**Fibre optic joint closure, 48 splices**

**Who and why**
- Network contractors need a sealed housing for cable joints in trenches, in manholes and on poles.
- They join cut cables and tap a few fibres from an uncut cable in mid-span.

**Capacity and interfaces**
- 48 splices in sleeves 2.4 mm across and 40 to 60 mm long.
- Fibre bend radius: 30 mm or more.
- Uncut buffer tubes stored apart from the bare fibres.
- All cables enter at one end. Clear openings: three of 11 mm, three of 17 mm, and one of 60 x 21 mm for an uncut loop.
- Our heat-shrink sleeve and plug kits seal the entries. They need 45 mm of straight spigot and 8 mm between spigots.
- Cable strength members are up to 4 mm thick. Some are glass-fibre rods, to be strained by 1% at most.
- Outside earth wire: 16 mm².

**Loads and environment**
- Pull on any one cable: 400 N, none of it reaching the fibres.
- Sideways push at the end of any entry: 250 N.
- A hand leaning on the far end of the open splicing area: 80 N.
- IP67, and no leak at 0.3 bar inside.
- Wet, salty soil for 25 years; -40 to +60 °C.
- Reopened 20 times with ordinary hand tools, without disturbing the cables.

**Size and mass**
- At most 500 mm long and 175 mm across.
- At most 5 kg, without cables.

**Business**
- 2,000 a year.
- Factory cost: 130 euros or less, with little money tied up in tooling.

**Maker**
- A general metalwork firm with machining, sheet and tube work, presses, welding and finishing. Outside suppliers offer castings, forgings, extrusions, plastic and rubber parts, plating and standard hardware.

## Design

**What has to be solved**

The closure must seal twice: at a joint that opens 20 times, and round each cable. Cable pull must go into the shell, and 48 splices need room for 30 mm bends. I size for 0.4 bar and a 450 N pull, which leaves a margin over the brief.

**1. A canister that draws off a fixed base**

All cables enter at one end, so that end becomes a plate carrying entries, anchors and splices. The rest is a canister that slides off without moving a cable. A shell split lengthwise would need a long seam running into the cable entries. A moulded plastic dome needs a large mould, which the tooling aim speaks against at 2,000 a year.

**2. Stock tube, 114.3 mm outside**

- Seven entries in three rows, with 8 mm between them, do not fit an 88.9 mm tube. With a 1.6 mm wall its bore radius is 42.9 mm; with the rows straight and the oval kept inside it, the outer small entries would reach over 47 mm.
- A 139.7 mm tube with the same flange overhang would be 179 mm across, over the limit of 175.
- A 1.6 mm wall weighs 1.75 kg over 386 mm. A 3 mm wall adds 1.5 kg and takes the product to 5.8 kg.

The steel is 316 stainless, in its low-carbon grade where welded, for salty soil. Drawing a canister 396 mm deep would take several draws and their tools. Instead a 2 mm cap, 10 mm high, is drawn once and butt welded to sawn tube. Treated as a simply supported disc, it sees 1.24 x 0.04 x 57.15² / 2² = 40 MPa at 0.4 bar.

**3. A flange seal with a metal stop**

A machined O-ring groove costs a turning operation on a large part. A flat gasket needs only a cutting die, but its squeeze must not depend on the fitter's arm. So the tube stands 4.8 mm out of the flange, and the base plate lands on its end. A 6 mm gasket is then squeezed by 1 - 4.8/6 = 20%.

Five M6 x 16 screws enter a tapped 6 mm flange, so there are no nuts to hold in a trench. Base and gap take 8.8 mm, which leaves 7.2 mm of screw and fills the thread. At 2 N m with anti-seize each pulls about 2 / (0.14 x 0.006) = 2.4 kN. The gasket keeps 8.3 mm of unbroken rubber inside each screw hole, so a leak along a thread stays outside.

**4. Entries welded through the base**

The 250 N push on a small entry acts 54 mm from its weld: 13,500 Nmm / 235 mm³ = 57 MPa. Polypropylene yields at about 30 MPa; 316L tube, at 170 MPa or more, bears it. The round ports are 15 and 21.3 mm outside with 2 mm walls, giving 11 and 17.3 mm bores. The oval is 63 x 24 mm with a 1.5 mm wall. Each stands out 50 mm and is welded inside, so no bead gets in the sleeve's way. The smallest gap between ports is 8.85 mm.

**5. One anchoring rail per row**

A single rail level with the large ports would make a rod from a small port step 26.5 mm within about 42 mm. Its bend radius would be (42² + 26.5²) / (4 x 26.5) = 23 mm, and a 4 mm rod would strain by 9%. With a rail for each row, a 4 mm rod steps 0.5 mm from the axis of a large entry, 3 mm from that of a small one, once the screws have drawn the tray's lips down 0.2 mm, and not at all at the oval. A rod held straight at both ends bends most there. With 5 mm spacers between tray and lower rail the step at the oval would be 4 mm, and the rod would strain by 6 x 4 x 2 / 67² = 1.07%; 9 mm spacers hold it level with the oval's axis. At the small entries the 3 mm step gives 0.80%.

A thin cable lying off centre adds to the step. A 10 mm one on the floor of a large entry lies 3.65 mm low, and its rod would strain by 6 x 4.15 x 2 / 42² = 2.8%. Split collars would need a bore for every cable, so the box holds a 10 m roll of self-fusing rubber tape, 19 mm wide and 0.5 mm thick; it isn't in the model yet. The fitter winds it round a thin cable at both ends of the entry until the cable fits snugly, at most 0.5 mm off centre. In the oval, a roll of tape between the two legs keeps them in the round ends, 1.5 mm outside their clamps. The strain is then at most 6 x 3.5 x 2 / 67² = 0.94% at the small entries, 6 x 1 x 2 / 42² = 0.68% at the large ones and 6 x 2 x 2 / 67² = 0.53% at the oval.

The rails are 12 x 5 mm brass, tapped M4. Each rod lies between two screws under a flat saddle. At 0.8 N m the two screws press with about 2 kN, and friction of 0.15 on two faces holds 600 N. The saddle bends at 1,000 N x 4.5 mm / 8 mm³ = 562 MPa. Annealed 316 would yield, so it is hard-rolled 301 strip, which yields at about 950 MPa.

**6. One folded tray**

A flat 1.5 mm sheet, 100 mm wide, would see 80 x 388 / 37.5 = 828 MPa under the leaning hand. Folded walls and lips bring that to about 55 MPa, and the lips also keep the fibre loops in.

Two sleeves share each slot, so 48 need four holders of six slots. One sleeve per slot would need four more holders at 33.2 mm each, making the closure 583 mm long. The slots slant 35 degrees. A 60 mm sleeve set square across the 97 mm inside width leaves only 18.5 mm for the fibre's turn. Slanted, about 15 mm of sideways room remains after leads and coils, and 15 / (1 - cos 55°) gives about 35 mm radius.

Uncut buffer tubes coil under four hooks on the tray's back.

**7. Earth on the base**

An M6 stud welded below the oval port needs no hole. The tinned 16 mm² lug is clamped metal to metal and stays connected while the canister is off.

**Making 2,000 a year**

- Canister tube: sawn from welded stock, with square ends, since one end is the base plate's stop.
- End cap: laser blank and one draw. Its 6 mm inside corner radius is three times the sheet.
- Flange and base: laser cut. The flange is drilled and tapped after welding, so heat cannot distort the threads.
- Round ports: sawn, then faced and chamfered. Oval port: sawn from flattened tube and tumbled.
- Tray: laser cut and folded with one bend radius.
- Hooks and saddles: stamped from strip. Rails: sawn, drilled and tapped.
- Gasket: die cut from EPDM sheet. Holders: compression moulded in EPDM.
- Bought: screws, nut, washers, spacers, stud, lug, silica gel and the tape for thin cables.

**Assembly**

1. Weld cap and flange to the tube; drill and tap the flange.
2. Weld stud and ports to the base. Spot weld the hooks to the tray, then weld the tray square to the base.
3. Pickle and passivate both weldments before brass and rubber go on.
4. Slide the anchor rail through the tray walls. Fit the other rails on their spacers, then the saddles.
5. Stick the holders down and fit the earth lug.
6. Put the gasket on the tube's end, lay in the desiccant, slide the canister on, tighten the screws crosswise and leak test.

**Check against the brief**

- 48 splices: met, with 2.4 mm sleeves. Full holders of 3 mm sleeves are not provided for.
- Fibre radius: to be tested. It is about 35 mm in most slots, but an estimated 30 mm for 60 mm sleeves in the two end slots, with nothing to spare. Their fibre paths must be drawn out before release, and the tray lengthened if they fall short.
- Buffer tube storage: met, on the tray's back.
- Openings and spigots: met at nominal size, all at one end; 11, 17.3 and 60 x 21 mm, 50 mm long, 8.85 mm apart. The small and oval bores leave nothing for tolerance, so the drawings must make these sizes their minimum.
- Rod strain: met by calculation, at most 0.94%, in a 4 mm rod at a small entry. This holds only if thin cables are taped to fit their entries and the welded tray keeps the upper rail within 0.2 mm and the anchor rail within 0.4 mm of their heights.
- Cable pull: to be tested. The anchor rail sees 92 MPa at 450 N, but the other two rails also rely on their clamped spacer stacks, whose screw torque, slip and bending are still to be worked out. Glass-fibre rods may split from about 1.2 N m on the saddle screws.
- Sideways push and hand: to be tested. The small port sees 57 MPa and the tray about 55 MPa, but both loads also bend the 4 mm base plate and its webs between the ports, whose stress must be calculated first.
- IP67 and 0.3 bar: to be tested, with sleeves and plugs fitted. A 5.5 mm gasket on a tube standing out 5.1 mm is squeezed by only 7%, so both sizes need limits. Overtightened screws dish the base plate's rim, so 2 N m matters. An ordinary spanner easily exceeds that: the rim needs metal stops at the screws or a thicker plate.
- 25 years, the temperature range and 20 openings: to be tested. The holders rely on adhesive tape. Gasket set, crevice corrosion and the copper lug's wasting against stainless must also be assessed.
- Earth wire: met, with a 16 mm² lug.
- Use on poles: open; the model has no mount yet.
- Size: met, 450 mm long and 155 mm across the gasket. Mass: met, 4.3 kg and about 0.1 kg of tape.
- Cost: not costed; quotes for parts and tooling must be set against the 130 euros. Stock tube, laser blanks, a flat gasket and bought hardware serve it.

design.py (build123d, millimetres) builds the pieces and their assembly, and ends with product, the parts list, where each made piece names the folder of its shop programs. Its other words: bodies: what moves as one, the first standing still; joins: how the copies of a body hold; joints: a tree, each at 0 in the pose drawn; after: joints that move first; stops: copies that meet at the end of a range; order: each copy with the way it comes from, and how far; show: about six seconds of the product at work; comes_out: pulls right out; yearly: how many are made in a year; spec: the ratings, loads, sizes and flows of such a product; turn: leaves its place by turning.

FILE: design.py
"""Stainless joint closure for 48 optical fibre splices."""
from math import asin, atan2, cos, degrees, hypot, radians, sin

from build123d import *


# Canister
LENGTH = 450
TUBE_D = 114.3  # DN100 welded tube
TUBE_WALL, CAP_T = 1.6, 2
CAP_H, CAP_R = 10, 8
FLANGE_D = 154
FLANGE_T = 6  # one diameter of thread

# Flange seal
BASE_T = 4
GASKET_D, GASKET_T = 155, 6  # drawn at its free thickness
GASKET_BORE, GASKET_HOLE = 130, 6.4  # a narrow band keeps the base plate from bowing
LOBE_R, LOBE_BLEND = 11.5, 10  # a lobe inside each hole centres the gasket on the tube's end
SQUEEZE = 0.2  # set by the tube's end, which stands out of the flange and stops the base plate; greased screws at 2 N m
SCREWS, SCREW_PCD = 5, 138
SCREW_D, SCREW_HOLE, SCREW_AF, SCREW_HEAD = 6, 6.6, 10, 4  # ISO 4017 M6
SCREW_L, SCREW_PITCH = 16, 1

# Ports: pitch along each row, and the row's height over the axis
PORT_OUT = 50
PORT_IN = 2  # proud of the inner face by the weld's leg
TUBE_PLAY = 0.4  # across raw tube in a cut hole
PORT_WALL, PORT_CHAMFER = 2, 0.3
SMALL_D, SMALL_PITCH, SMALL_Z = 15, 26.5, 34
LARGE_D, LARGE_PITCH, LARGE_Z = 21.3, 33, 7  # DN15 pipe
OVAL_W, OVAL_H, OVAL_WALL, OVAL_Z = 63, 24, 1.5, -25

# Splice tray; lengths run from the base plate
TRAY_L, TRAY_W, TRAY_T, TRAY_BEND = 388, 100, 1.5, 1.5
FLOOR_Z = -9  # underside, between the large ports and the oval
LIP_W, LIP_MITRE, LIP_R = 17, 10, 4
NARROW_W, NARROW_L, NARROW_MITRE = 7.5, 58, 3  # the lips are cut back behind the large ports
NOTCH_W, NOTCH_L, NOTCH_R = 64, 5, 2  # keeps the floor's weld off the ports' welds
LIP_PLAY = 0.2  # lets the spacers slide in; the rail screws draw the lips down on them
WALL_L, END_W, CORNER_R = 363, 56, 15
WINDOW_W, WINDOW_Y, WINDOW_L, WINDOW_R = 64, 72, 28, 10
TIE_D, TIE_X, TIE_Y, TIE_PITCH, TIE_GRID = 4, 27, 97.5, 7, (3, 2)
TAB_Y, TAB_W, TAB_H, TAB_LIP, TAB_RELIEF = 110, 24, 20, 12, 2

# Storage hooks for uncut buffer tubes
HOOK_T, HOOK_BEND, HOOK_W, HOOK_H, HOOK_ARM = 1.5, 2, 22, 16, 22
FOOT_L, FOOT_W, FOOT_R, FOOT_GAP = 50, 12, 2, 6
JIG_HOLE = 3  # takes the die's pilot and the welding jig's pin
HOOK_R, HOOK_X, HOOK_YS = 8, 45, (165, 320)

# Anchoring and earthing rails: one behind each row of ports, with a clamp in line with each cable
RAIL_W, RAIL_T, RAIL_PLAY = 12, 5, 0.6
FRONT_Y, FRONT_L, FRONT_X = 50, 102, 16.5  # the large ports' rail: place, length, screws; its ends lie in the tray's walls
REAR_Y, REAR_L, REAR_X = 75, 86, 38.5  # the same for the small ports' rail over the lips and the oval's under the floor
LEG_X = 18  # the two cable legs in the oval port
SPACER_D, SPACER_BORE = 8, 4.3
SEAT_L, RISE_L, SPACER_L, DROP_L = 8, 10, 20, 9  # spacers: on the floor, on the lips, under the lips, under the floor
M4, M4_PITCH, M4_HOLE, PAN_D, PAN_H = 4, 0.7, 4.5, 8, 3.1  # ISO 7045 M4
CLAMP_SCREW_L, FLOOR_SCREW_L = 10, 16
RAIL_SCREW_L, SOCKET_D, SOCKET_H, SOCKET_AF = 55, 7, 4, 3  # ISO 4762 M4
RAIL_WASHER_D, RAIL_WASHER_BORE, RAIL_WASHER_T = 9, 4.3, 0.8  # ISO 7089 M4
CLAMP_L, CLAMP_T, CLAMP_PITCH = 18.5, 2, 9  # two screws at 0.8 N m press this saddle on the strength member between them
MEMBER_D = 4  # the largest strength member

# Splice holders: each slot grips two sleeves 2.4 across and 40 to 60 long, one above the other
SLOTS, SLOT_W, RIB_W, SLOT_DEPTH, RIB_R = 6, 2.2, 2, 6.5, 0.5
SLANT = 35  # lets the fibres turn to the walls at a radius over 30
HOLDERS, HOLDER_W, HOLDER_T, COMB_W = 4, 30, 2, 8

# Earth stud with a lug for 16 mm2, and the desiccant
EARTH_SPOT = (18, -53)  # below the oval port
STUD_L, STUD_FLANGE_D, STUD_FLANGE_T, STUD_NECK = 16, 7.5, 1, 2  # ISO 13918 PT M6
NUT_H = 5.2  # ISO 4032 M6, at 4 N m
PAD_D, PAD_BORE = 16, 8.4  # ISO 7089 M8, round the stud's flange
LUG_L, LUG_W, LUG_T, LUG_HOLE = 30, 12, 2, 6.4
BARREL_D, BARREL_BORE, BARREL_L = 7.5, 5.5, 11
WASHER_D, WASHER_BORE, WASHER_T = 12, 6.4, 1.6  # ISO 7089 M6
SPRING_D, SPRING_B, SPRING_T, SPRING_SPLIT = 11.8, 2.5, 1.6, 0.4  # DIN 127 B M6, pressed flat
SACHET_L, SACHET_T, SACHET_Y = 70, 10, 200

# Worked out; depths run from the outer face of the base plate
TUBE_BORE = TUBE_D - 2 * TUBE_WALL
FLANGE_BORE = TUBE_D + TUBE_PLAY
GASKET_GAP = GASKET_T * (1 - SQUEEZE)
GASKET_BACK = BASE_T + (GASKET_GAP + GASKET_T) / 2
FLANGE_Y = BASE_T + GASKET_GAP
DEPTH = LENGTH - PORT_OUT
TUBE_L = DEPTH - CAP_H - BASE_T
PORT_L = PORT_OUT + BASE_T + PORT_IN
SCREW_ANGLES = [90 + i * 360 / SCREWS for i in range(SCREWS)]
SCREW_SPOTS = [(SCREW_PCD / 2 * cos(radians(a)), SCREW_PCD / 2 * sin(radians(a))) for a in SCREW_ANGLES]
SMALL_SPOTS = [(i * SMALL_PITCH, SMALL_Z) for i in (-1, 0, 1)]
LARGE_SPOTS = [(i * LARGE_PITCH, LARGE_Z) for i in (-1, 0, 1)]
TRAY_H = SPACER_L + LIP_PLAY + 2 * TRAY_T
FRONT_Z = TRAY_T + SEAT_L
SMALL_XS, LARGE_XS, LEG_XS = [x for x, z in SMALL_SPOTS], [x for x, z in LARGE_SPOTS], [-LEG_X, LEG_X]
HOLDER_L = SLOTS * (SLOT_W + RIB_W) + RIB_W
HOLDER_Y = (TAB_Y + TRAY_L) / 2


def folded(points, thickness, radius):
    """The section of a bent strip, from the corners of its middle line."""
    with BuildSketch() as strip:
        with BuildLine():
            FilletPolyline(*points, radius=radius + thickness / 2)
        trace(line_width=thickness)
    return strip.sketch


def ring(outside, bore, length):
    with BuildPart() as piece:
        with BuildSketch():
            Circle(outside / 2)
            Circle(bore / 2, mode=Mode.SUBTRACT)
        extrude(amount=length)
    return piece.part


def make_canister_tube():
    return ring(TUBE_D, TUBE_BORE, TUBE_L)


def make_end_cap():
    with BuildPart() as cap:
        with BuildSketch():
            Circle(TUBE_D / 2)
        extrude(amount=CAP_H)
        fillet(cap.edges().sort_by(Axis.Z)[0], CAP_R)
        offset(amount=-CAP_T, openings=cap.faces().sort_by(Axis.Z)[-1])
    return cap.part


def make_flange_ring():
    with BuildPart() as flange:
        add(ring(FLANGE_D, FLANGE_BORE, FLANGE_T))
        with Locations(*SCREW_SPOTS):
            Hole(SCREW_D / 2)  # tapped M6
    return flange.part


def make_gasket():
    with BuildPart() as gasket:
        with BuildSketch():
            Circle(GASKET_D / 2)
        extrude(amount=GASKET_T)
        with BuildSketch() as bore:
            Circle(GASKET_BORE / 2)
            with Locations(*SCREW_SPOTS):
                Circle(LOBE_R, mode=Mode.SUBTRACT)
            fillet(bore.vertices(), LOBE_BLEND)
        extrude(amount=GASKET_T, mode=Mode.SUBTRACT)
        with Locations(*SCREW_SPOTS):
            Hole(GASKET_HOLE / 2)
    return gasket.part


def make_base_plate():
    with BuildPart() as base:
        with BuildSketch():
            Circle(FLANGE_D / 2)
            for spots, d in (SCREW_SPOTS, SCREW_HOLE), (SMALL_SPOTS, SMALL_D + TUBE_PLAY), (LARGE_SPOTS, LARGE_D + TUBE_PLAY):
                with Locations(*spots):
                    Circle(d / 2, mode=Mode.SUBTRACT)
            with Locations((0, OVAL_Z)):
                SlotOverall(OVAL_W + TUBE_PLAY, OVAL_H + TUBE_PLAY, mode=Mode.SUBTRACT)
        extrude(amount=BASE_T)
    return base.part


def round_port(d):
    with BuildPart() as port:
        add(ring(d, d - 2 * PORT_WALL, PORT_L))
        chamfer(port.edges().filter_by(GeomType.CIRCLE), PORT_CHAMFER)
    return port.part


def make_small_port():
    return round_port(SMALL_D)


def make_large_port():
    return round_port(LARGE_D)


def make_oval_port():
    with BuildPart() as port:
        with BuildSketch():
            SlotOverall(OVAL_W, OVAL_H)
            offset(amount=-OVAL_WALL, mode=Mode.SUBTRACT)
        extrude(amount=PORT_L)
        fillet(port.edges().filter_by(Plane.XY), PORT_CHAMFER)  # tumbled
    return port.part


def lip_cuts():
    """What is cut from a lip, with x from its free edge toward the wall."""
    back = LIP_W - NARROW_W
    with BuildSketch() as cuts:
        Polygon((0, 0), (back + NARROW_MITRE, 0), (back, NARROW_MITRE), (back, NARROW_L), (0, NARROW_L + back), align=None)
        Polygon((0, WALL_L), (0, WALL_L - LIP_MITRE), (LIP_MITRE, WALL_L), align=None)
    return cuts.sketch


def make_splice_tray():
    half, fold = TRAY_T / 2, TRAY_T + TRAY_BEND
    side, top = TRAY_W / 2, TRAY_H - half
    with BuildPart() as tray:
        with BuildSketch() as floor:
            Rectangle(TRAY_W - 2 * fold, TRAY_L - fold, align=(Align.CENTER, Align.MIN))
            fillet(floor.vertices().group_by(Axis.Y)[-1], CORNER_R)
            RectangleRounded(NOTCH_W, 2 * NOTCH_L, NOTCH_R, mode=Mode.SUBTRACT)
            with Locations((0, WINDOW_Y)):
                RectangleRounded(WINDOW_W, WINDOW_L, WINDOW_R, mode=Mode.SUBTRACT)
            with Locations((0, TAB_Y + fold + TRAY_T)):
                RectangleRounded(TAB_W + 2 * TAB_RELIEF, TAB_Y - WINDOW_Y, TAB_RELIEF / 2, align=(Align.CENTER, Align.MAX), mode=Mode.SUBTRACT)
            with Locations((0, TAB_Y + fold)):
                Rectangle(TAB_W, fold, align=(Align.CENTER, Align.MIN))
            with Locations((-TIE_X, TIE_Y), (TIE_X, TIE_Y)), GridLocations(TIE_PITCH, TIE_PITCH, *TIE_GRID):
                Circle(TIE_D / 2, mode=Mode.SUBTRACT)
        extrude(amount=TRAY_T)
        with BuildSketch(Plane.XZ):  # side walls, whose lips keep the fibre loops in
            add(folded([(side - 2 * fold, half), (side - half, half), (side - half, top), (side - LIP_W, top)], TRAY_T, TRAY_BEND))
            mirror(about=Plane.YZ)
        extrude(amount=-WALL_L)
        with BuildSketch(Plane.YZ):  # upturned far end
            add(folded([(TRAY_L - 2 * fold, half), (TRAY_L - half, half), (TRAY_L - half, top), (TRAY_L - LIP_W, top)], TRAY_T, TRAY_BEND))
        extrude(amount=END_W / 2, both=True)
        with BuildSketch(Plane.YZ):  # a tab holds the near end of the loops down
            add(folded([(TAB_Y + 2 * fold, half), (TAB_Y + half, half), (TAB_Y + half, TAB_H - half), (TAB_Y + TAB_LIP, TAB_H - half)], TRAY_T, TRAY_BEND))
        extrude(amount=TAB_W / 2, both=True)
        for tip in TRAY_L - LIP_W, TAB_Y + TAB_LIP:
            fillet(tray.edges().filter_by(Axis.Z).filter_by_position(Axis.Y, tip - half, tip + half), LIP_R)
        with BuildSketch(Plane.XY.offset(TRAY_H)):
            with Locations((side - LIP_W, 0)):
                add(lip_cuts())
            mirror(about=Plane.YZ)
        extrude(amount=TRAY_T, dir=(0, 0, -1), mode=Mode.SUBTRACT)
        with Locations((0, FRONT_Y + RAIL_PLAY / 2, FRONT_Z + RAIL_T / 2)):  # the rail bears on the slots' near edges
            Box(TRAY_W, RAIL_W + RAIL_PLAY, RAIL_T + RAIL_PLAY, mode=Mode.SUBTRACT)
        with Locations((-FRONT_X, FRONT_Y), (FRONT_X, FRONT_Y), (-REAR_X, REAR_Y), (REAR_X, REAR_Y)):
            Hole(M4_HOLE / 2)
    return tray.part


def make_storage_hook():
    half, fold = HOOK_T / 2, HOOK_T + HOOK_BEND
    with BuildPart() as hook:
        with BuildSketch(Plane.XZ):
            add(folded([(-2 * fold, half), (-half, half), (-half, HOOK_H - half), (-HOOK_ARM, HOOK_H - half)], HOOK_T, HOOK_BEND))
        extrude(amount=HOOK_W / 2, both=True)
        fillet(hook.edges().filter_by(Axis.Z).group_by(Axis.X)[0], HOOK_R)
        with BuildSketch() as foot:  # a spot weld on each side of the arm
            with Locations((-fold, 0)):
                Rectangle(FOOT_GAP, HOOK_W, align=(Align.MAX, Align.CENTER))
            with Locations((-fold - FOOT_GAP - FOOT_W / 2, 0)):
                Rectangle(FOOT_W, FOOT_L)
                fillet(foot.vertices().filter_by(lambda v: v.X < -fold - FOOT_GAP / 2), FOOT_R)
                Circle(JIG_HOLE / 2, mode=Mode.SUBTRACT)
        extrude(amount=HOOK_T)
    return hook.part


def rail(length, clamp_xs, screw_x, screw_hole):
    with BuildPart() as bar:
        with BuildSketch():
            Rectangle(length, RAIL_W)
        extrude(amount=RAIL_T)
        with Locations(*[(x, 0) for x in clamp_xs]), GridLocations(CLAMP_PITCH, 0, 2, 1):
            Hole(M4 / 2)  # tapped M4
        with GridLocations(2 * screw_x, 0, 2, 1):
            Hole(screw_hole / 2)
    return bar.part


def make_anchor_rail():
    return rail(FRONT_L, LARGE_XS, FRONT_X, M4)


def make_upper_rail():
    return rail(REAR_L, SMALL_XS, REAR_X, M4)


def make_lower_rail():
    return rail(REAR_L, LEG_XS, REAR_X, M4_HOLE)


def make_rail_clamp():
    with BuildPart() as clamp:
        with BuildSketch():
            SlotOverall(CLAMP_L, RAIL_W)
        extrude(amount=CLAMP_T)
        with GridLocations(CLAMP_PITCH, 0, 2, 1):
            Hole(M4_HOLE / 2)
    return clamp.part


def make_splice_holder():
    with BuildPart() as holder:
        with BuildSketch():
            Rectangle(HOLDER_W, 3 * HOLDER_L)
            Rectangle(3 * HOLDER_W, HOLDER_L, rotation=SLANT, mode=Mode.INTERSECT)
        extrude(amount=HOLDER_T + SLOT_DEPTH)
        with BuildSketch(Plane.XY.offset(HOLDER_T)):
            Rectangle(HOLDER_W - 2 * COMB_W, 3 * HOLDER_L)
            with Locations(Rot(0, 0, SLANT)), GridLocations(0, SLOT_W + RIB_W, 1, SLOTS):
                Rectangle(3 * HOLDER_W, SLOT_W)
        extrude(amount=SLOT_DEPTH, mode=Mode.SUBTRACT)
        fillet(holder.edges().filter_by(Axis.Y, reverse=True).group_by(Axis.Z)[-1], RIB_R)  # leads the sleeve in
    return holder.part


def hexagon(height):
    with BuildPart() as head:
        with BuildSketch(Plane.XZ) as crown:
            Rectangle(0.6 * SCREW_AF, height, align=Align.MIN)
            chamfer(crown.vertices().sort_by_distance((SCREW_AF, SCREW_AF, 0))[0], 0.1 * SCREW_AF)
        revolve()
        with BuildSketch():
            RegularPolygon(SCREW_AF / 2, 6, major_radius=False)
        extrude(amount=height, mode=Mode.INTERSECT)
    return head.part


def make_flange_screw():
    with BuildPart() as screw:
        add(hexagon(SCREW_HEAD))
        Cylinder(SCREW_D / 2, SCREW_L, align=(Align.CENTER, Align.CENTER, Align.MAX))
        chamfer(screw.edges().sort_by(Axis.Z)[0], 0.1 * SCREW_D)
    return screw.part


def pan_screw(length):
    with BuildPart() as screw:
        Cylinder(PAN_D / 2, PAN_H, align=(Align.CENTER, Align.CENTER, Align.MIN))
        fillet(screw.edges().sort_by(Axis.Z)[-1], PAN_H / 2)
        Cylinder(M4 / 2, length, align=(Align.CENTER, Align.CENTER, Align.MAX))
        chamfer(screw.edges().sort_by(Axis.Z)[0], 0.1 * M4)
        with BuildSketch(screw.faces().sort_by(Axis.Z)[-1]):
            Rectangle(M4, M4 / 4)
            Rectangle(M4 / 4, M4)
        extrude(amount=-M4 / 2, mode=Mode.SUBTRACT)
    return screw.part


def make_rail_screw():
    with BuildPart() as screw:
        Cylinder(SOCKET_D / 2, SOCKET_H, align=(Align.CENTER, Align.CENTER, Align.MIN))
        Cylinder(M4 / 2, RAIL_SCREW_L, align=(Align.CENTER, Align.CENTER, Align.MAX))
        chamfer(screw.edges().sort_by(Axis.Z)[0], 0.1 * M4)
        with BuildSketch(screw.faces().sort_by(Axis.Z)[-1]):
            RegularPolygon(SOCKET_AF / 2, 6, major_radius=False)
        extrude(amount=-SOCKET_H / 2, mode=Mode.SUBTRACT)
    return screw.part


def make_earth_stud():
    with BuildPart() as stud:
        Cylinder(STUD_FLANGE_D / 2, STUD_FLANGE_T, align=(Align.CENTER, Align.CENTER, Align.MIN))
        Cylinder(SCREW_D / 2, STUD_L, align=(Align.CENTER, Align.CENTER, Align.MIN))
        chamfer(stud.edges().sort_by(Axis.Z)[-1], 0.1 * SCREW_D)
    return stud.part


def make_earth_nut():
    with BuildPart() as nut:
        add(hexagon(NUT_H))
        Hole(SCREW_D / 2)
    return nut.part


def make_earth_lug():
    end = LUG_L - LUG_W / 2
    with BuildPart() as lug:
        with BuildSketch():
            Circle(LUG_W / 2)
            Rectangle(LUG_W / 2, LUG_W, align=(Align.MIN, Align.CENTER))
            Circle(LUG_HOLE / 2, mode=Mode.SUBTRACT)
        extrude(amount=LUG_T)
        with BuildSketch(Plane.YZ.offset(LUG_W / 2)), Locations((0, LUG_T / 2)):
            RectangleRounded(LUG_W, LUG_T, LUG_T / 5)
        with BuildSketch(Plane.YZ.offset(end - BARREL_L)), Locations((0, BARREL_D / 2)):
            RectangleRounded(BARREL_D, BARREL_D, 0.49 * BARREL_D)
        loft()
        with BuildSketch(Plane.YZ.offset(end - BARREL_L)), Locations((0, BARREL_D / 2)):
            Circle(BARREL_D / 2)
            Circle(BARREL_BORE / 2, mode=Mode.SUBTRACT)
        extrude(amount=BARREL_L)
    return lug.part


def make_spring_washer():
    with BuildPart() as washer:
        add(ring(SPRING_D, SPRING_D - 2 * SPRING_B, SPRING_T))
        with Locations(Location((SPRING_D / 2, 0, SPRING_T / 2), (30, 0, 0))):
            Box(SPRING_D / 2, SPRING_SPLIT, 4 * SPRING_T, mode=Mode.SUBTRACT)
    return washer.part


def make_desiccant():
    """A soft sachet in the bottom of the tube, drawn as a pillow"""
    with BuildPart() as sachet:
        with BuildSketch():
            Circle(TUBE_BORE / 2)
            with Locations((0, SACHET_T - TUBE_BORE)):
                Circle(TUBE_BORE / 2, mode=Mode.INTERSECT)
        extrude(amount=SACHET_L / 2, both=True)
    return sachet.part


RUN, FALL = DEPTH - CAP_R - GASKET_BACK, (GASKET_D - TUBE_D) / 2 + CAP_R
TILT = degrees(atan2(FALL, RUN) - asin(CAP_R / hypot(RUN, FALL)))
LYING = Rot(-TILT, 0, 0) * Pos(0, -GASKET_BACK, GASKET_D / 2)
TRAY = LYING * Pos(0, BASE_T, FLOOR_Z)
FRONT_RAIL = TRAY * Pos(0, FRONT_Y, FRONT_Z)
UPPER_RAIL = TRAY * Pos(0, REAR_Y, TRAY_H + RISE_L)
LOWER_RAIL = TRAY * Pos(0, REAR_Y, -DROP_L) * Rot(0, 180, 0)
CLAMPS = [bar * Pos(x, 0, RAIL_T) for bar, xs in ((FRONT_RAIL, LARGE_XS), (UPPER_RAIL, SMALL_XS), (LOWER_RAIL, LEG_XS)) for x in xs]
CLAMP_HEADS = [at * Pos(way * CLAMP_PITCH / 2, 0, CLAMP_T) for at in CLAMPS for way in (-1, 1)]
FRONT_BOLTS = [TRAY * Pos(x, FRONT_Y, 0) for x in (-FRONT_X, FRONT_X)]
REAR_BOLTS = [TRAY * Pos(x, REAR_Y, 0) for x in (-REAR_X, REAR_X)]
FRONT_HEADS = [at * Pos(0, 0, -RAIL_WASHER_T) * Rot(180, 0, 0) for at in FRONT_BOLTS]
REAR_HEADS = [at * Pos(0, 0, -DROP_L - RAIL_T - RAIL_WASHER_T) * Rot(180, 0, 0) for at in REAR_BOLTS]
HOOKS = [TRAY * Pos(0, y, 0) * Rot(180, 0, turn) * Pos(HOOK_X, 0, 0) for y in HOOK_YS for turn in (0, 180)]
HOLDER_ROW = [TRAY * Pos(0, HOLDER_Y, TRAY_T) * at for at in GridLocations(0, HOLDER_L / cos(radians(SLANT)), 1, HOLDERS)]


def across(depth, spot=(0, 0)):
    """A place on a plane across the canister, with z toward the ports."""
    return LYING * Pos(0, depth, 0) * Rot(90, 0, 0) * Pos(*spot)


HEADS = [across(0, spot) for spot in SCREW_SPOTS]
STUD = across(0, EARTH_SPOT)
LUG = STUD * Pos(0, 0, WASHER_T) * Rot(0, 0, 180)

if __name__ == "__main__":
    small_port, large_port, flange_screw = make_small_port(), make_large_port(), make_flange_screw()
    hook, clamp, holder = make_storage_hook(), make_rail_clamp(), make_splice_holder()
    clamp_screw, floor_screw, rail_screw = pan_screw(CLAMP_SCREW_L), pan_screw(FLOOR_SCREW_L), make_rail_screw()
    seat, riser, long_spacer, short_spacer = [ring(SPACER_D, SPACER_BORE, length) for length in (SEAT_L, RISE_L, SPACER_L, DROP_L)]
    rail_washer = ring(RAIL_WASHER_D, RAIL_WASHER_BORE, RAIL_WASHER_T)
    assembly = Compound(children=[
        across(DEPTH - CAP_H) * make_canister_tube(),  # Canister tube-1
        across(DEPTH) * make_end_cap(),  # End cap-1
        across(FLANGE_Y + FLANGE_T) * make_flange_ring(),  # Flange ring-1
        across(GASKET_BACK) * make_gasket(),  # Gasket-1
        across(BASE_T) * make_base_plate(),  # Base plate-1
        *[across(BASE_T + PORT_IN, spot) * small_port for spot in SMALL_SPOTS],  # Small port
        *[across(BASE_T + PORT_IN, spot) * large_port for spot in LARGE_SPOTS],  # Large port
        across(BASE_T + PORT_IN, (0, OVAL_Z)) * make_oval_port(),  # Oval port-1
        *[at * flange_screw for at in HEADS],  # Flange screw
        STUD * make_earth_stud(),  # Earth stud-1
        STUD * ring(PAD_D, PAD_BORE, WASHER_T),  # Stud washer-1
        LUG * make_earth_lug(),  # Earth lug-1
        LUG * Pos(0, 0, LUG_T) * ring(WASHER_D, WASHER_BORE, WASHER_T),  # Washer-1
        LUG * Pos(0, 0, LUG_T + WASHER_T) * make_spring_washer(),  # Spring washer-1
        LUG * Pos(0, 0, LUG_T + WASHER_T + SPRING_T) * make_earth_nut(),  # Earth nut-1
        TRAY * make_splice_tray(),  # Splice tray-1
        *[at * hook for at in HOOKS],  # Storage hook
        *[at * holder for at in HOLDER_ROW],  # Splice holder
        FRONT_RAIL * make_anchor_rail(),  # Anchor rail-1
        UPPER_RAIL * make_upper_rail(),  # Upper rail-1
        LOWER_RAIL * make_lower_rail(),  # Lower rail-1
        *[at * clamp for at in CLAMPS],  # Rail clamp
        *[at * clamp_screw for at in CLAMP_HEADS],  # Clamp screw
        *[at * Pos(0, 0, TRAY_T) * seat for at in FRONT_BOLTS],  # Floor spacer
        *[at * Pos(0, 0, TRAY_H) * riser for at in REAR_BOLTS],  # Lip spacer
        *[at * Pos(0, 0, TRAY_T) * long_spacer for at in REAR_BOLTS],  # Long spacer
        *[at * Pos(0, 0, -DROP_L) * short_spacer for at in REAR_BOLTS],  # Short spacer
        *[at * Pos(0, 0, -RAIL_WASHER_T) * rail_washer for at in FRONT_HEADS + REAR_HEADS],  # Rail washer
        *[at * floor_screw for at in FRONT_HEADS],  # Floor screw
        *[at * rail_screw for at in REAR_HEADS],  # Rail screw
        across(SACHET_Y) * make_desiccant(),  # Desiccant-1
    ])


def copies(name, last, first=1):
    return [f"{name}-{i}" for i in range(first, last + 1)]


def put(names, way, travel):
    return {"put": names, "from": tuple(way), "travel": travel}


def screw_joint(name, on, at, pitch, lift, **more):
    return {"name": name, "type": "screw", "on": on, "moves": name, "at": tuple(at.position), "axis": tuple(Plane(at).z_dir),
            "pitch": pitch, "range": [0, 360 * lift / pitch], "comes_out": True, **more}


AXES = Plane(LYING)
RIGHT, BACK, UP = AXES.x_dir, AXES.y_dir, AXES.z_dir
BRASS = {"material": "brass C360", "finish": "brass"}
STEEL = {"material": "stainless steel 316", "finish": "stainless steel"}  # the welded pieces are 316L
PORTS = copies("Small port", 3) + copies("Large port", 3) + ["Oval port-1"]
RAILS = ["Anchor rail-1", "Upper rail-1", "Lower rail-1"]
EARTH_STACK = ["Stud washer-1", "Earth lug-1", "Washer-1", "Spring washer-1", "Earth nut-1"]
SPACERS = {"Floor spacer": SEAT_L, "Lip spacer": RISE_L, "Long spacer": SPACER_L, "Short spacer": DROP_L}
N_TOP, N_CLAMPS = len(LARGE_XS + SMALL_XS), len(CLAMPS)
SCREW_JOINTS = [screw_joint(f"screw {i}", "canister", at, SCREW_PITCH, SCREW_L + GASKET_T) for i, at in enumerate(HEADS, 1)]
UNSCREWED = {joint["name"]: joint["range"][1] for joint in SCREW_JOINTS}
OPENED = {**UNSCREWED, "open": TRAY_L + 10}
CLAMP_SCREW_JOINTS = [screw_joint(f"clamp screw {i}", "base", at, M4_PITCH, CLAMP_SCREW_L, after=OPENED) for i, at in enumerate(CLAMP_HEADS, 1)]
SLACKENED = {joint["name"]: 360 * MEMBER_D / M4_PITCH for joint in CLAMP_SCREW_JOINTS}
CLAMP_JOINTS = [{"name": f"clamp {i}", "type": "slide", "on": "base", "moves": f"clamp {i}", "at": tuple(at.position), "axis": tuple(Plane(at).z_dir),
                 "range": [0, MEMBER_D], "after": {**OPENED, **SLACKENED}} for i, at in enumerate(CLAMPS, 1)]
UNCLAMPED = {**SLACKENED, **{joint["name"]: MEMBER_D for joint in CLAMP_JOINTS}}
INSIDES = ["Base plate-1", "Splice tray-1", *PORTS, *RAILS, *copies("Storage hook", 4), *copies("Splice holder", HOLDERS), *copies("Rail washer", 4),
           *[c for name in (*SPACERS, "Floor screw", "Rail screw") for c in copies(name, 2)]]

product = {
    "name": "Fibre optic joint closure, 48 splices",
    "yearly": 2000,
    "pieces": {
        "Canister tube": {"folder": "canister_tube", **STEEL},
        "End cap": {"folder": "end_cap", **STEEL},
        "Flange ring": {"folder": "flange_ring", **STEEL},
        "Base plate": {"folder": "base_plate", **STEEL},
        "Small port": {"folder": "small_port", **STEEL},
        "Large port": {"folder": "large_port", **STEEL},
        "Oval port": {"folder": "oval_port", **STEEL},
        "Splice tray": {"folder": "splice_tray", **STEEL},
        "Storage hook": {"folder": "storage_hook", **STEEL},
        "Gasket": {"folder": "gasket", "material": "rubber EPDM", "finish": "black rubber"},  # 40 Shore A
        "Splice holder": {"folder": "splice_holder", "material": "rubber EPDM", "finish": "yellow rubber"},
        "Anchor rail": {"folder": "anchor_rail", **BRASS},
        "Upper rail": {"folder": "upper_rail", **BRASS},
        "Lower rail": {"folder": "lower_rail", **BRASS},
        "Rail clamp": {"folder": "rail_clamp", **STEEL, "material": "stainless spring steel 301"},  # hard-rolled strip: it bridges the strength member and springs back
        "Flange screw": {"bought": f"ISO4017 M6x{SCREW_L}", **STEEL},  # A4-70, fitted with anti-seize
        "Earth stud": {"bought": f"weld stud M6 x {STUD_L}, ISO 13918 PT, stainless", "grams": 3.7, **STEEL,
                       "threads": [{"male": True, "d": SCREW_D, "pitch": SCREW_PITCH, "from": [0, 0, STUD_NECK], "to": [0, 0, STUD_L]}]},
        "Earth nut": {"bought": "ISO4032 M6", **STEEL},
        "Stud washer": {"bought": "ISO7089 M8", **STEEL},
        "Washer": {"bought": "ISO7089 M6", **STEEL},
        "Spring washer": {"bought": "spring lock washer M6, DIN 127 B, 6.1 x 11.8 x 1.6", "grams": 1, **STEEL},
        "Rail screw": {"bought": f"ISO4762 M4x{RAIL_SCREW_L}", **STEEL},
        "Floor screw": {"bought": f"ISO7045 M4x{FLOOR_SCREW_L}", **STEEL},
        "Clamp screw": {"bought": f"ISO7045 M4x{CLAMP_SCREW_L}", **STEEL},
        "Rail washer": {"bought": "ISO7089 M4", **STEEL},
        **{name: {"bought": f"round spacer M4 x {length}, outside {SPACER_D}, stainless", **STEEL} for name, length in SPACERS.items()},
        "Earth lug": {"bought": "bare ring terminal 16 mm2, M6", "material": "copper, tinned", "finish": "tin", "grams": 4.9},
        "Desiccant": {"bought": "silica gel sachet 15 g", "material": "silica gel in fabric", "finish": "white fabric", "grams": 15},
    },
    "bodies": {
        "canister": ["Canister tube-1", "End cap-1", "Flange ring-1", "Desiccant-1"],
        "base": [*INSIDES, "Earth stud-1", *EARTH_STACK],
        "gasket": ["Gasket-1"],
        **{f"screw {i}": [screw] for i, screw in enumerate(copies("Flange screw", SCREWS), 1)},
        **{f"clamp {i}": [clamp] for i, clamp in enumerate(copies("Rail clamp", N_CLAMPS), 1)},
        **{f"clamp screw {i}": [screw] for i, screw in enumerate(copies("Clamp screw", 2 * N_CLAMPS), 1)},
    },
    "joins": [  # the weld beads are left undrawn
        ["End cap-1", "Canister tube-1", "weld"],  # TIG, all round
        ["Flange ring-1", "Canister tube-1", "weld"],  # TIG, a fillet all round behind it; a jig sets how far the tube's end stands out
        *[[port, "Base plate-1", "weld"] for port in PORTS],  # TIG, all round on the inner face
        ["Earth stud-1", "Base plate-1", "weld"],  # stud welded, so that no hole pierces the plate
        ["Splice tray-1", "Base plate-1", "weld"],  # TIG in a squaring jig, round the outside of both walls
        *[[hook, "Splice tray-1", "weld"] for hook in copies("Storage hook", 4)],  # two spot welds each
        *[[holder, "Splice tray-1", "glue"] for holder in copies("Splice holder", HOLDERS)],  # double-sided tape, left undrawn
        ["Desiccant-1", "Canister tube-1", "rests"],
    ],
    "joints": [
        {"name": "open", "type": "slide", "on": "canister", "moves": "base", "at": tuple(AXES.origin), "axis": tuple(-BACK),
         "range": [0, OPENED["open"]], "comes_out": True, "after": UNSCREWED},
        # The gasket stays on the tube's end, and is pulled off it to be changed
        {"name": "gasket", "type": "turn-slide", "on": "canister", "moves": "gasket", "at": tuple(across(BASE_T).position), "axis": tuple(-BACK),
         "range": {"slide": [0, GASKET_T + 2], "turn": [-180, 180]}, "comes_out": True, "after": OPENED},
        *SCREW_JOINTS,
        *CLAMP_SCREW_JOINTS,
        *CLAMP_JOINTS,
    ],
    "stops": [{"joint": "open", "at": 0, "between": ["Base plate-1", "Canister tube-1"]}],
    "order": [
        {"put": ["Canister tube-1"]},
        put(["End cap-1"], BACK, 20),
        put(["Flange ring-1"], -BACK, 20),
        # Canister and base are passivated once welded, before brass and rubber go on
        {"group": "tray", "steps": [{"put": ["Splice tray-1"]}, put(copies("Storage hook", 4), -UP, 20)]},
        {"group": "base", "steps": [
            {"put": ["Base plate-1"]},
            put(["Earth stud-1"], -BACK, 20),
            put(PORTS, -BACK, 20),
            put(["@tray"], BACK, 20),
            put(copies("Floor spacer", 2), UP, 30),
            put(["Anchor rail-1"], RIGHT, FRONT_L + 5),
            put(copies("Long spacer", 2), BACK, TRAY_L),
            put(copies("Lip spacer", 2), UP, 20),
            put(["Upper rail-1"], UP, 30),
            put(copies("Short spacer", 2), -UP, 20),
            put(["Lower rail-1"], -UP, 30),
            put(copies("Rail washer", 4), -UP, 15),
            put([*copies("Floor screw", 2), *copies("Rail screw", 2)], -UP, RAIL_SCREW_L + 5),
            put(copies("Rail clamp", N_TOP), UP, 30),
            put(copies("Clamp screw", 2 * N_TOP), UP, 30),
            put(copies("Rail clamp", N_CLAMPS, N_TOP + 1), -UP, 15),
            put(copies("Clamp screw", 2 * N_CLAMPS, 2 * N_TOP + 1), -UP, 15),
            *[put([holder], UP, 30) for holder in copies("Splice holder", HOLDERS)],
            *[put([copy], -BACK, PORT_OUT + 5) for copy in EARTH_STACK]]},
        put(["Gasket-1"], -BACK, 20),
        put(["Desiccant-1"], -BACK, DEPTH),
        put(["@base"], -BACK, TRAY_L + 10),
        put(copies("Flange screw", SCREWS), -BACK, PORT_OUT + SCREW_L),
    ],
    "show": [
        {"move": UNSCREWED, "seconds": 0.8},
        {"move": {"open": OPENED["open"]}, "seconds": 1.6},
        {"move": UNCLAMPED, "seconds": 0.8},
        {"move": dict.fromkeys(UNCLAMPED, 0), "seconds": 0.8},
        {"move": {"open": 0}, "seconds": 1.4},
        {"move": dict.fromkeys(UNSCREWED, 0), "seconds": 0.8},
    ],
    "spec": {
        "size": [FLANGE_D, LENGTH, FLANGE_D], "grams": 4300,
        "ip": 67,  # only with heat-shrink sleeves and plugs on the ports, which are fitted in the field and left off here
        "loads": [
            {"in": "Canister tube-1", "bar": 0.4},
            *[{"on": bar, "newtons": 450, "way": tuple(-BACK)} for bar in RAILS],  # a cable's pull
            {"on": "Splice tray-1", "newtons": 100, "way": tuple(-UP), "at": tuple((TRAY * Pos(0, WALL_L, TRAY_T)).position)},  # a hand
            {"on": "Storage hook-1", "newtons": 50, "way": tuple(-UP)},  # a finger
            {"on": "Small port-2", "newtons": 300, "way": tuple(-UP), "at": tuple(across(-PORT_OUT, SMALL_SPOTS[1]).position)},  # a cable bent aside
        ],
    },
}
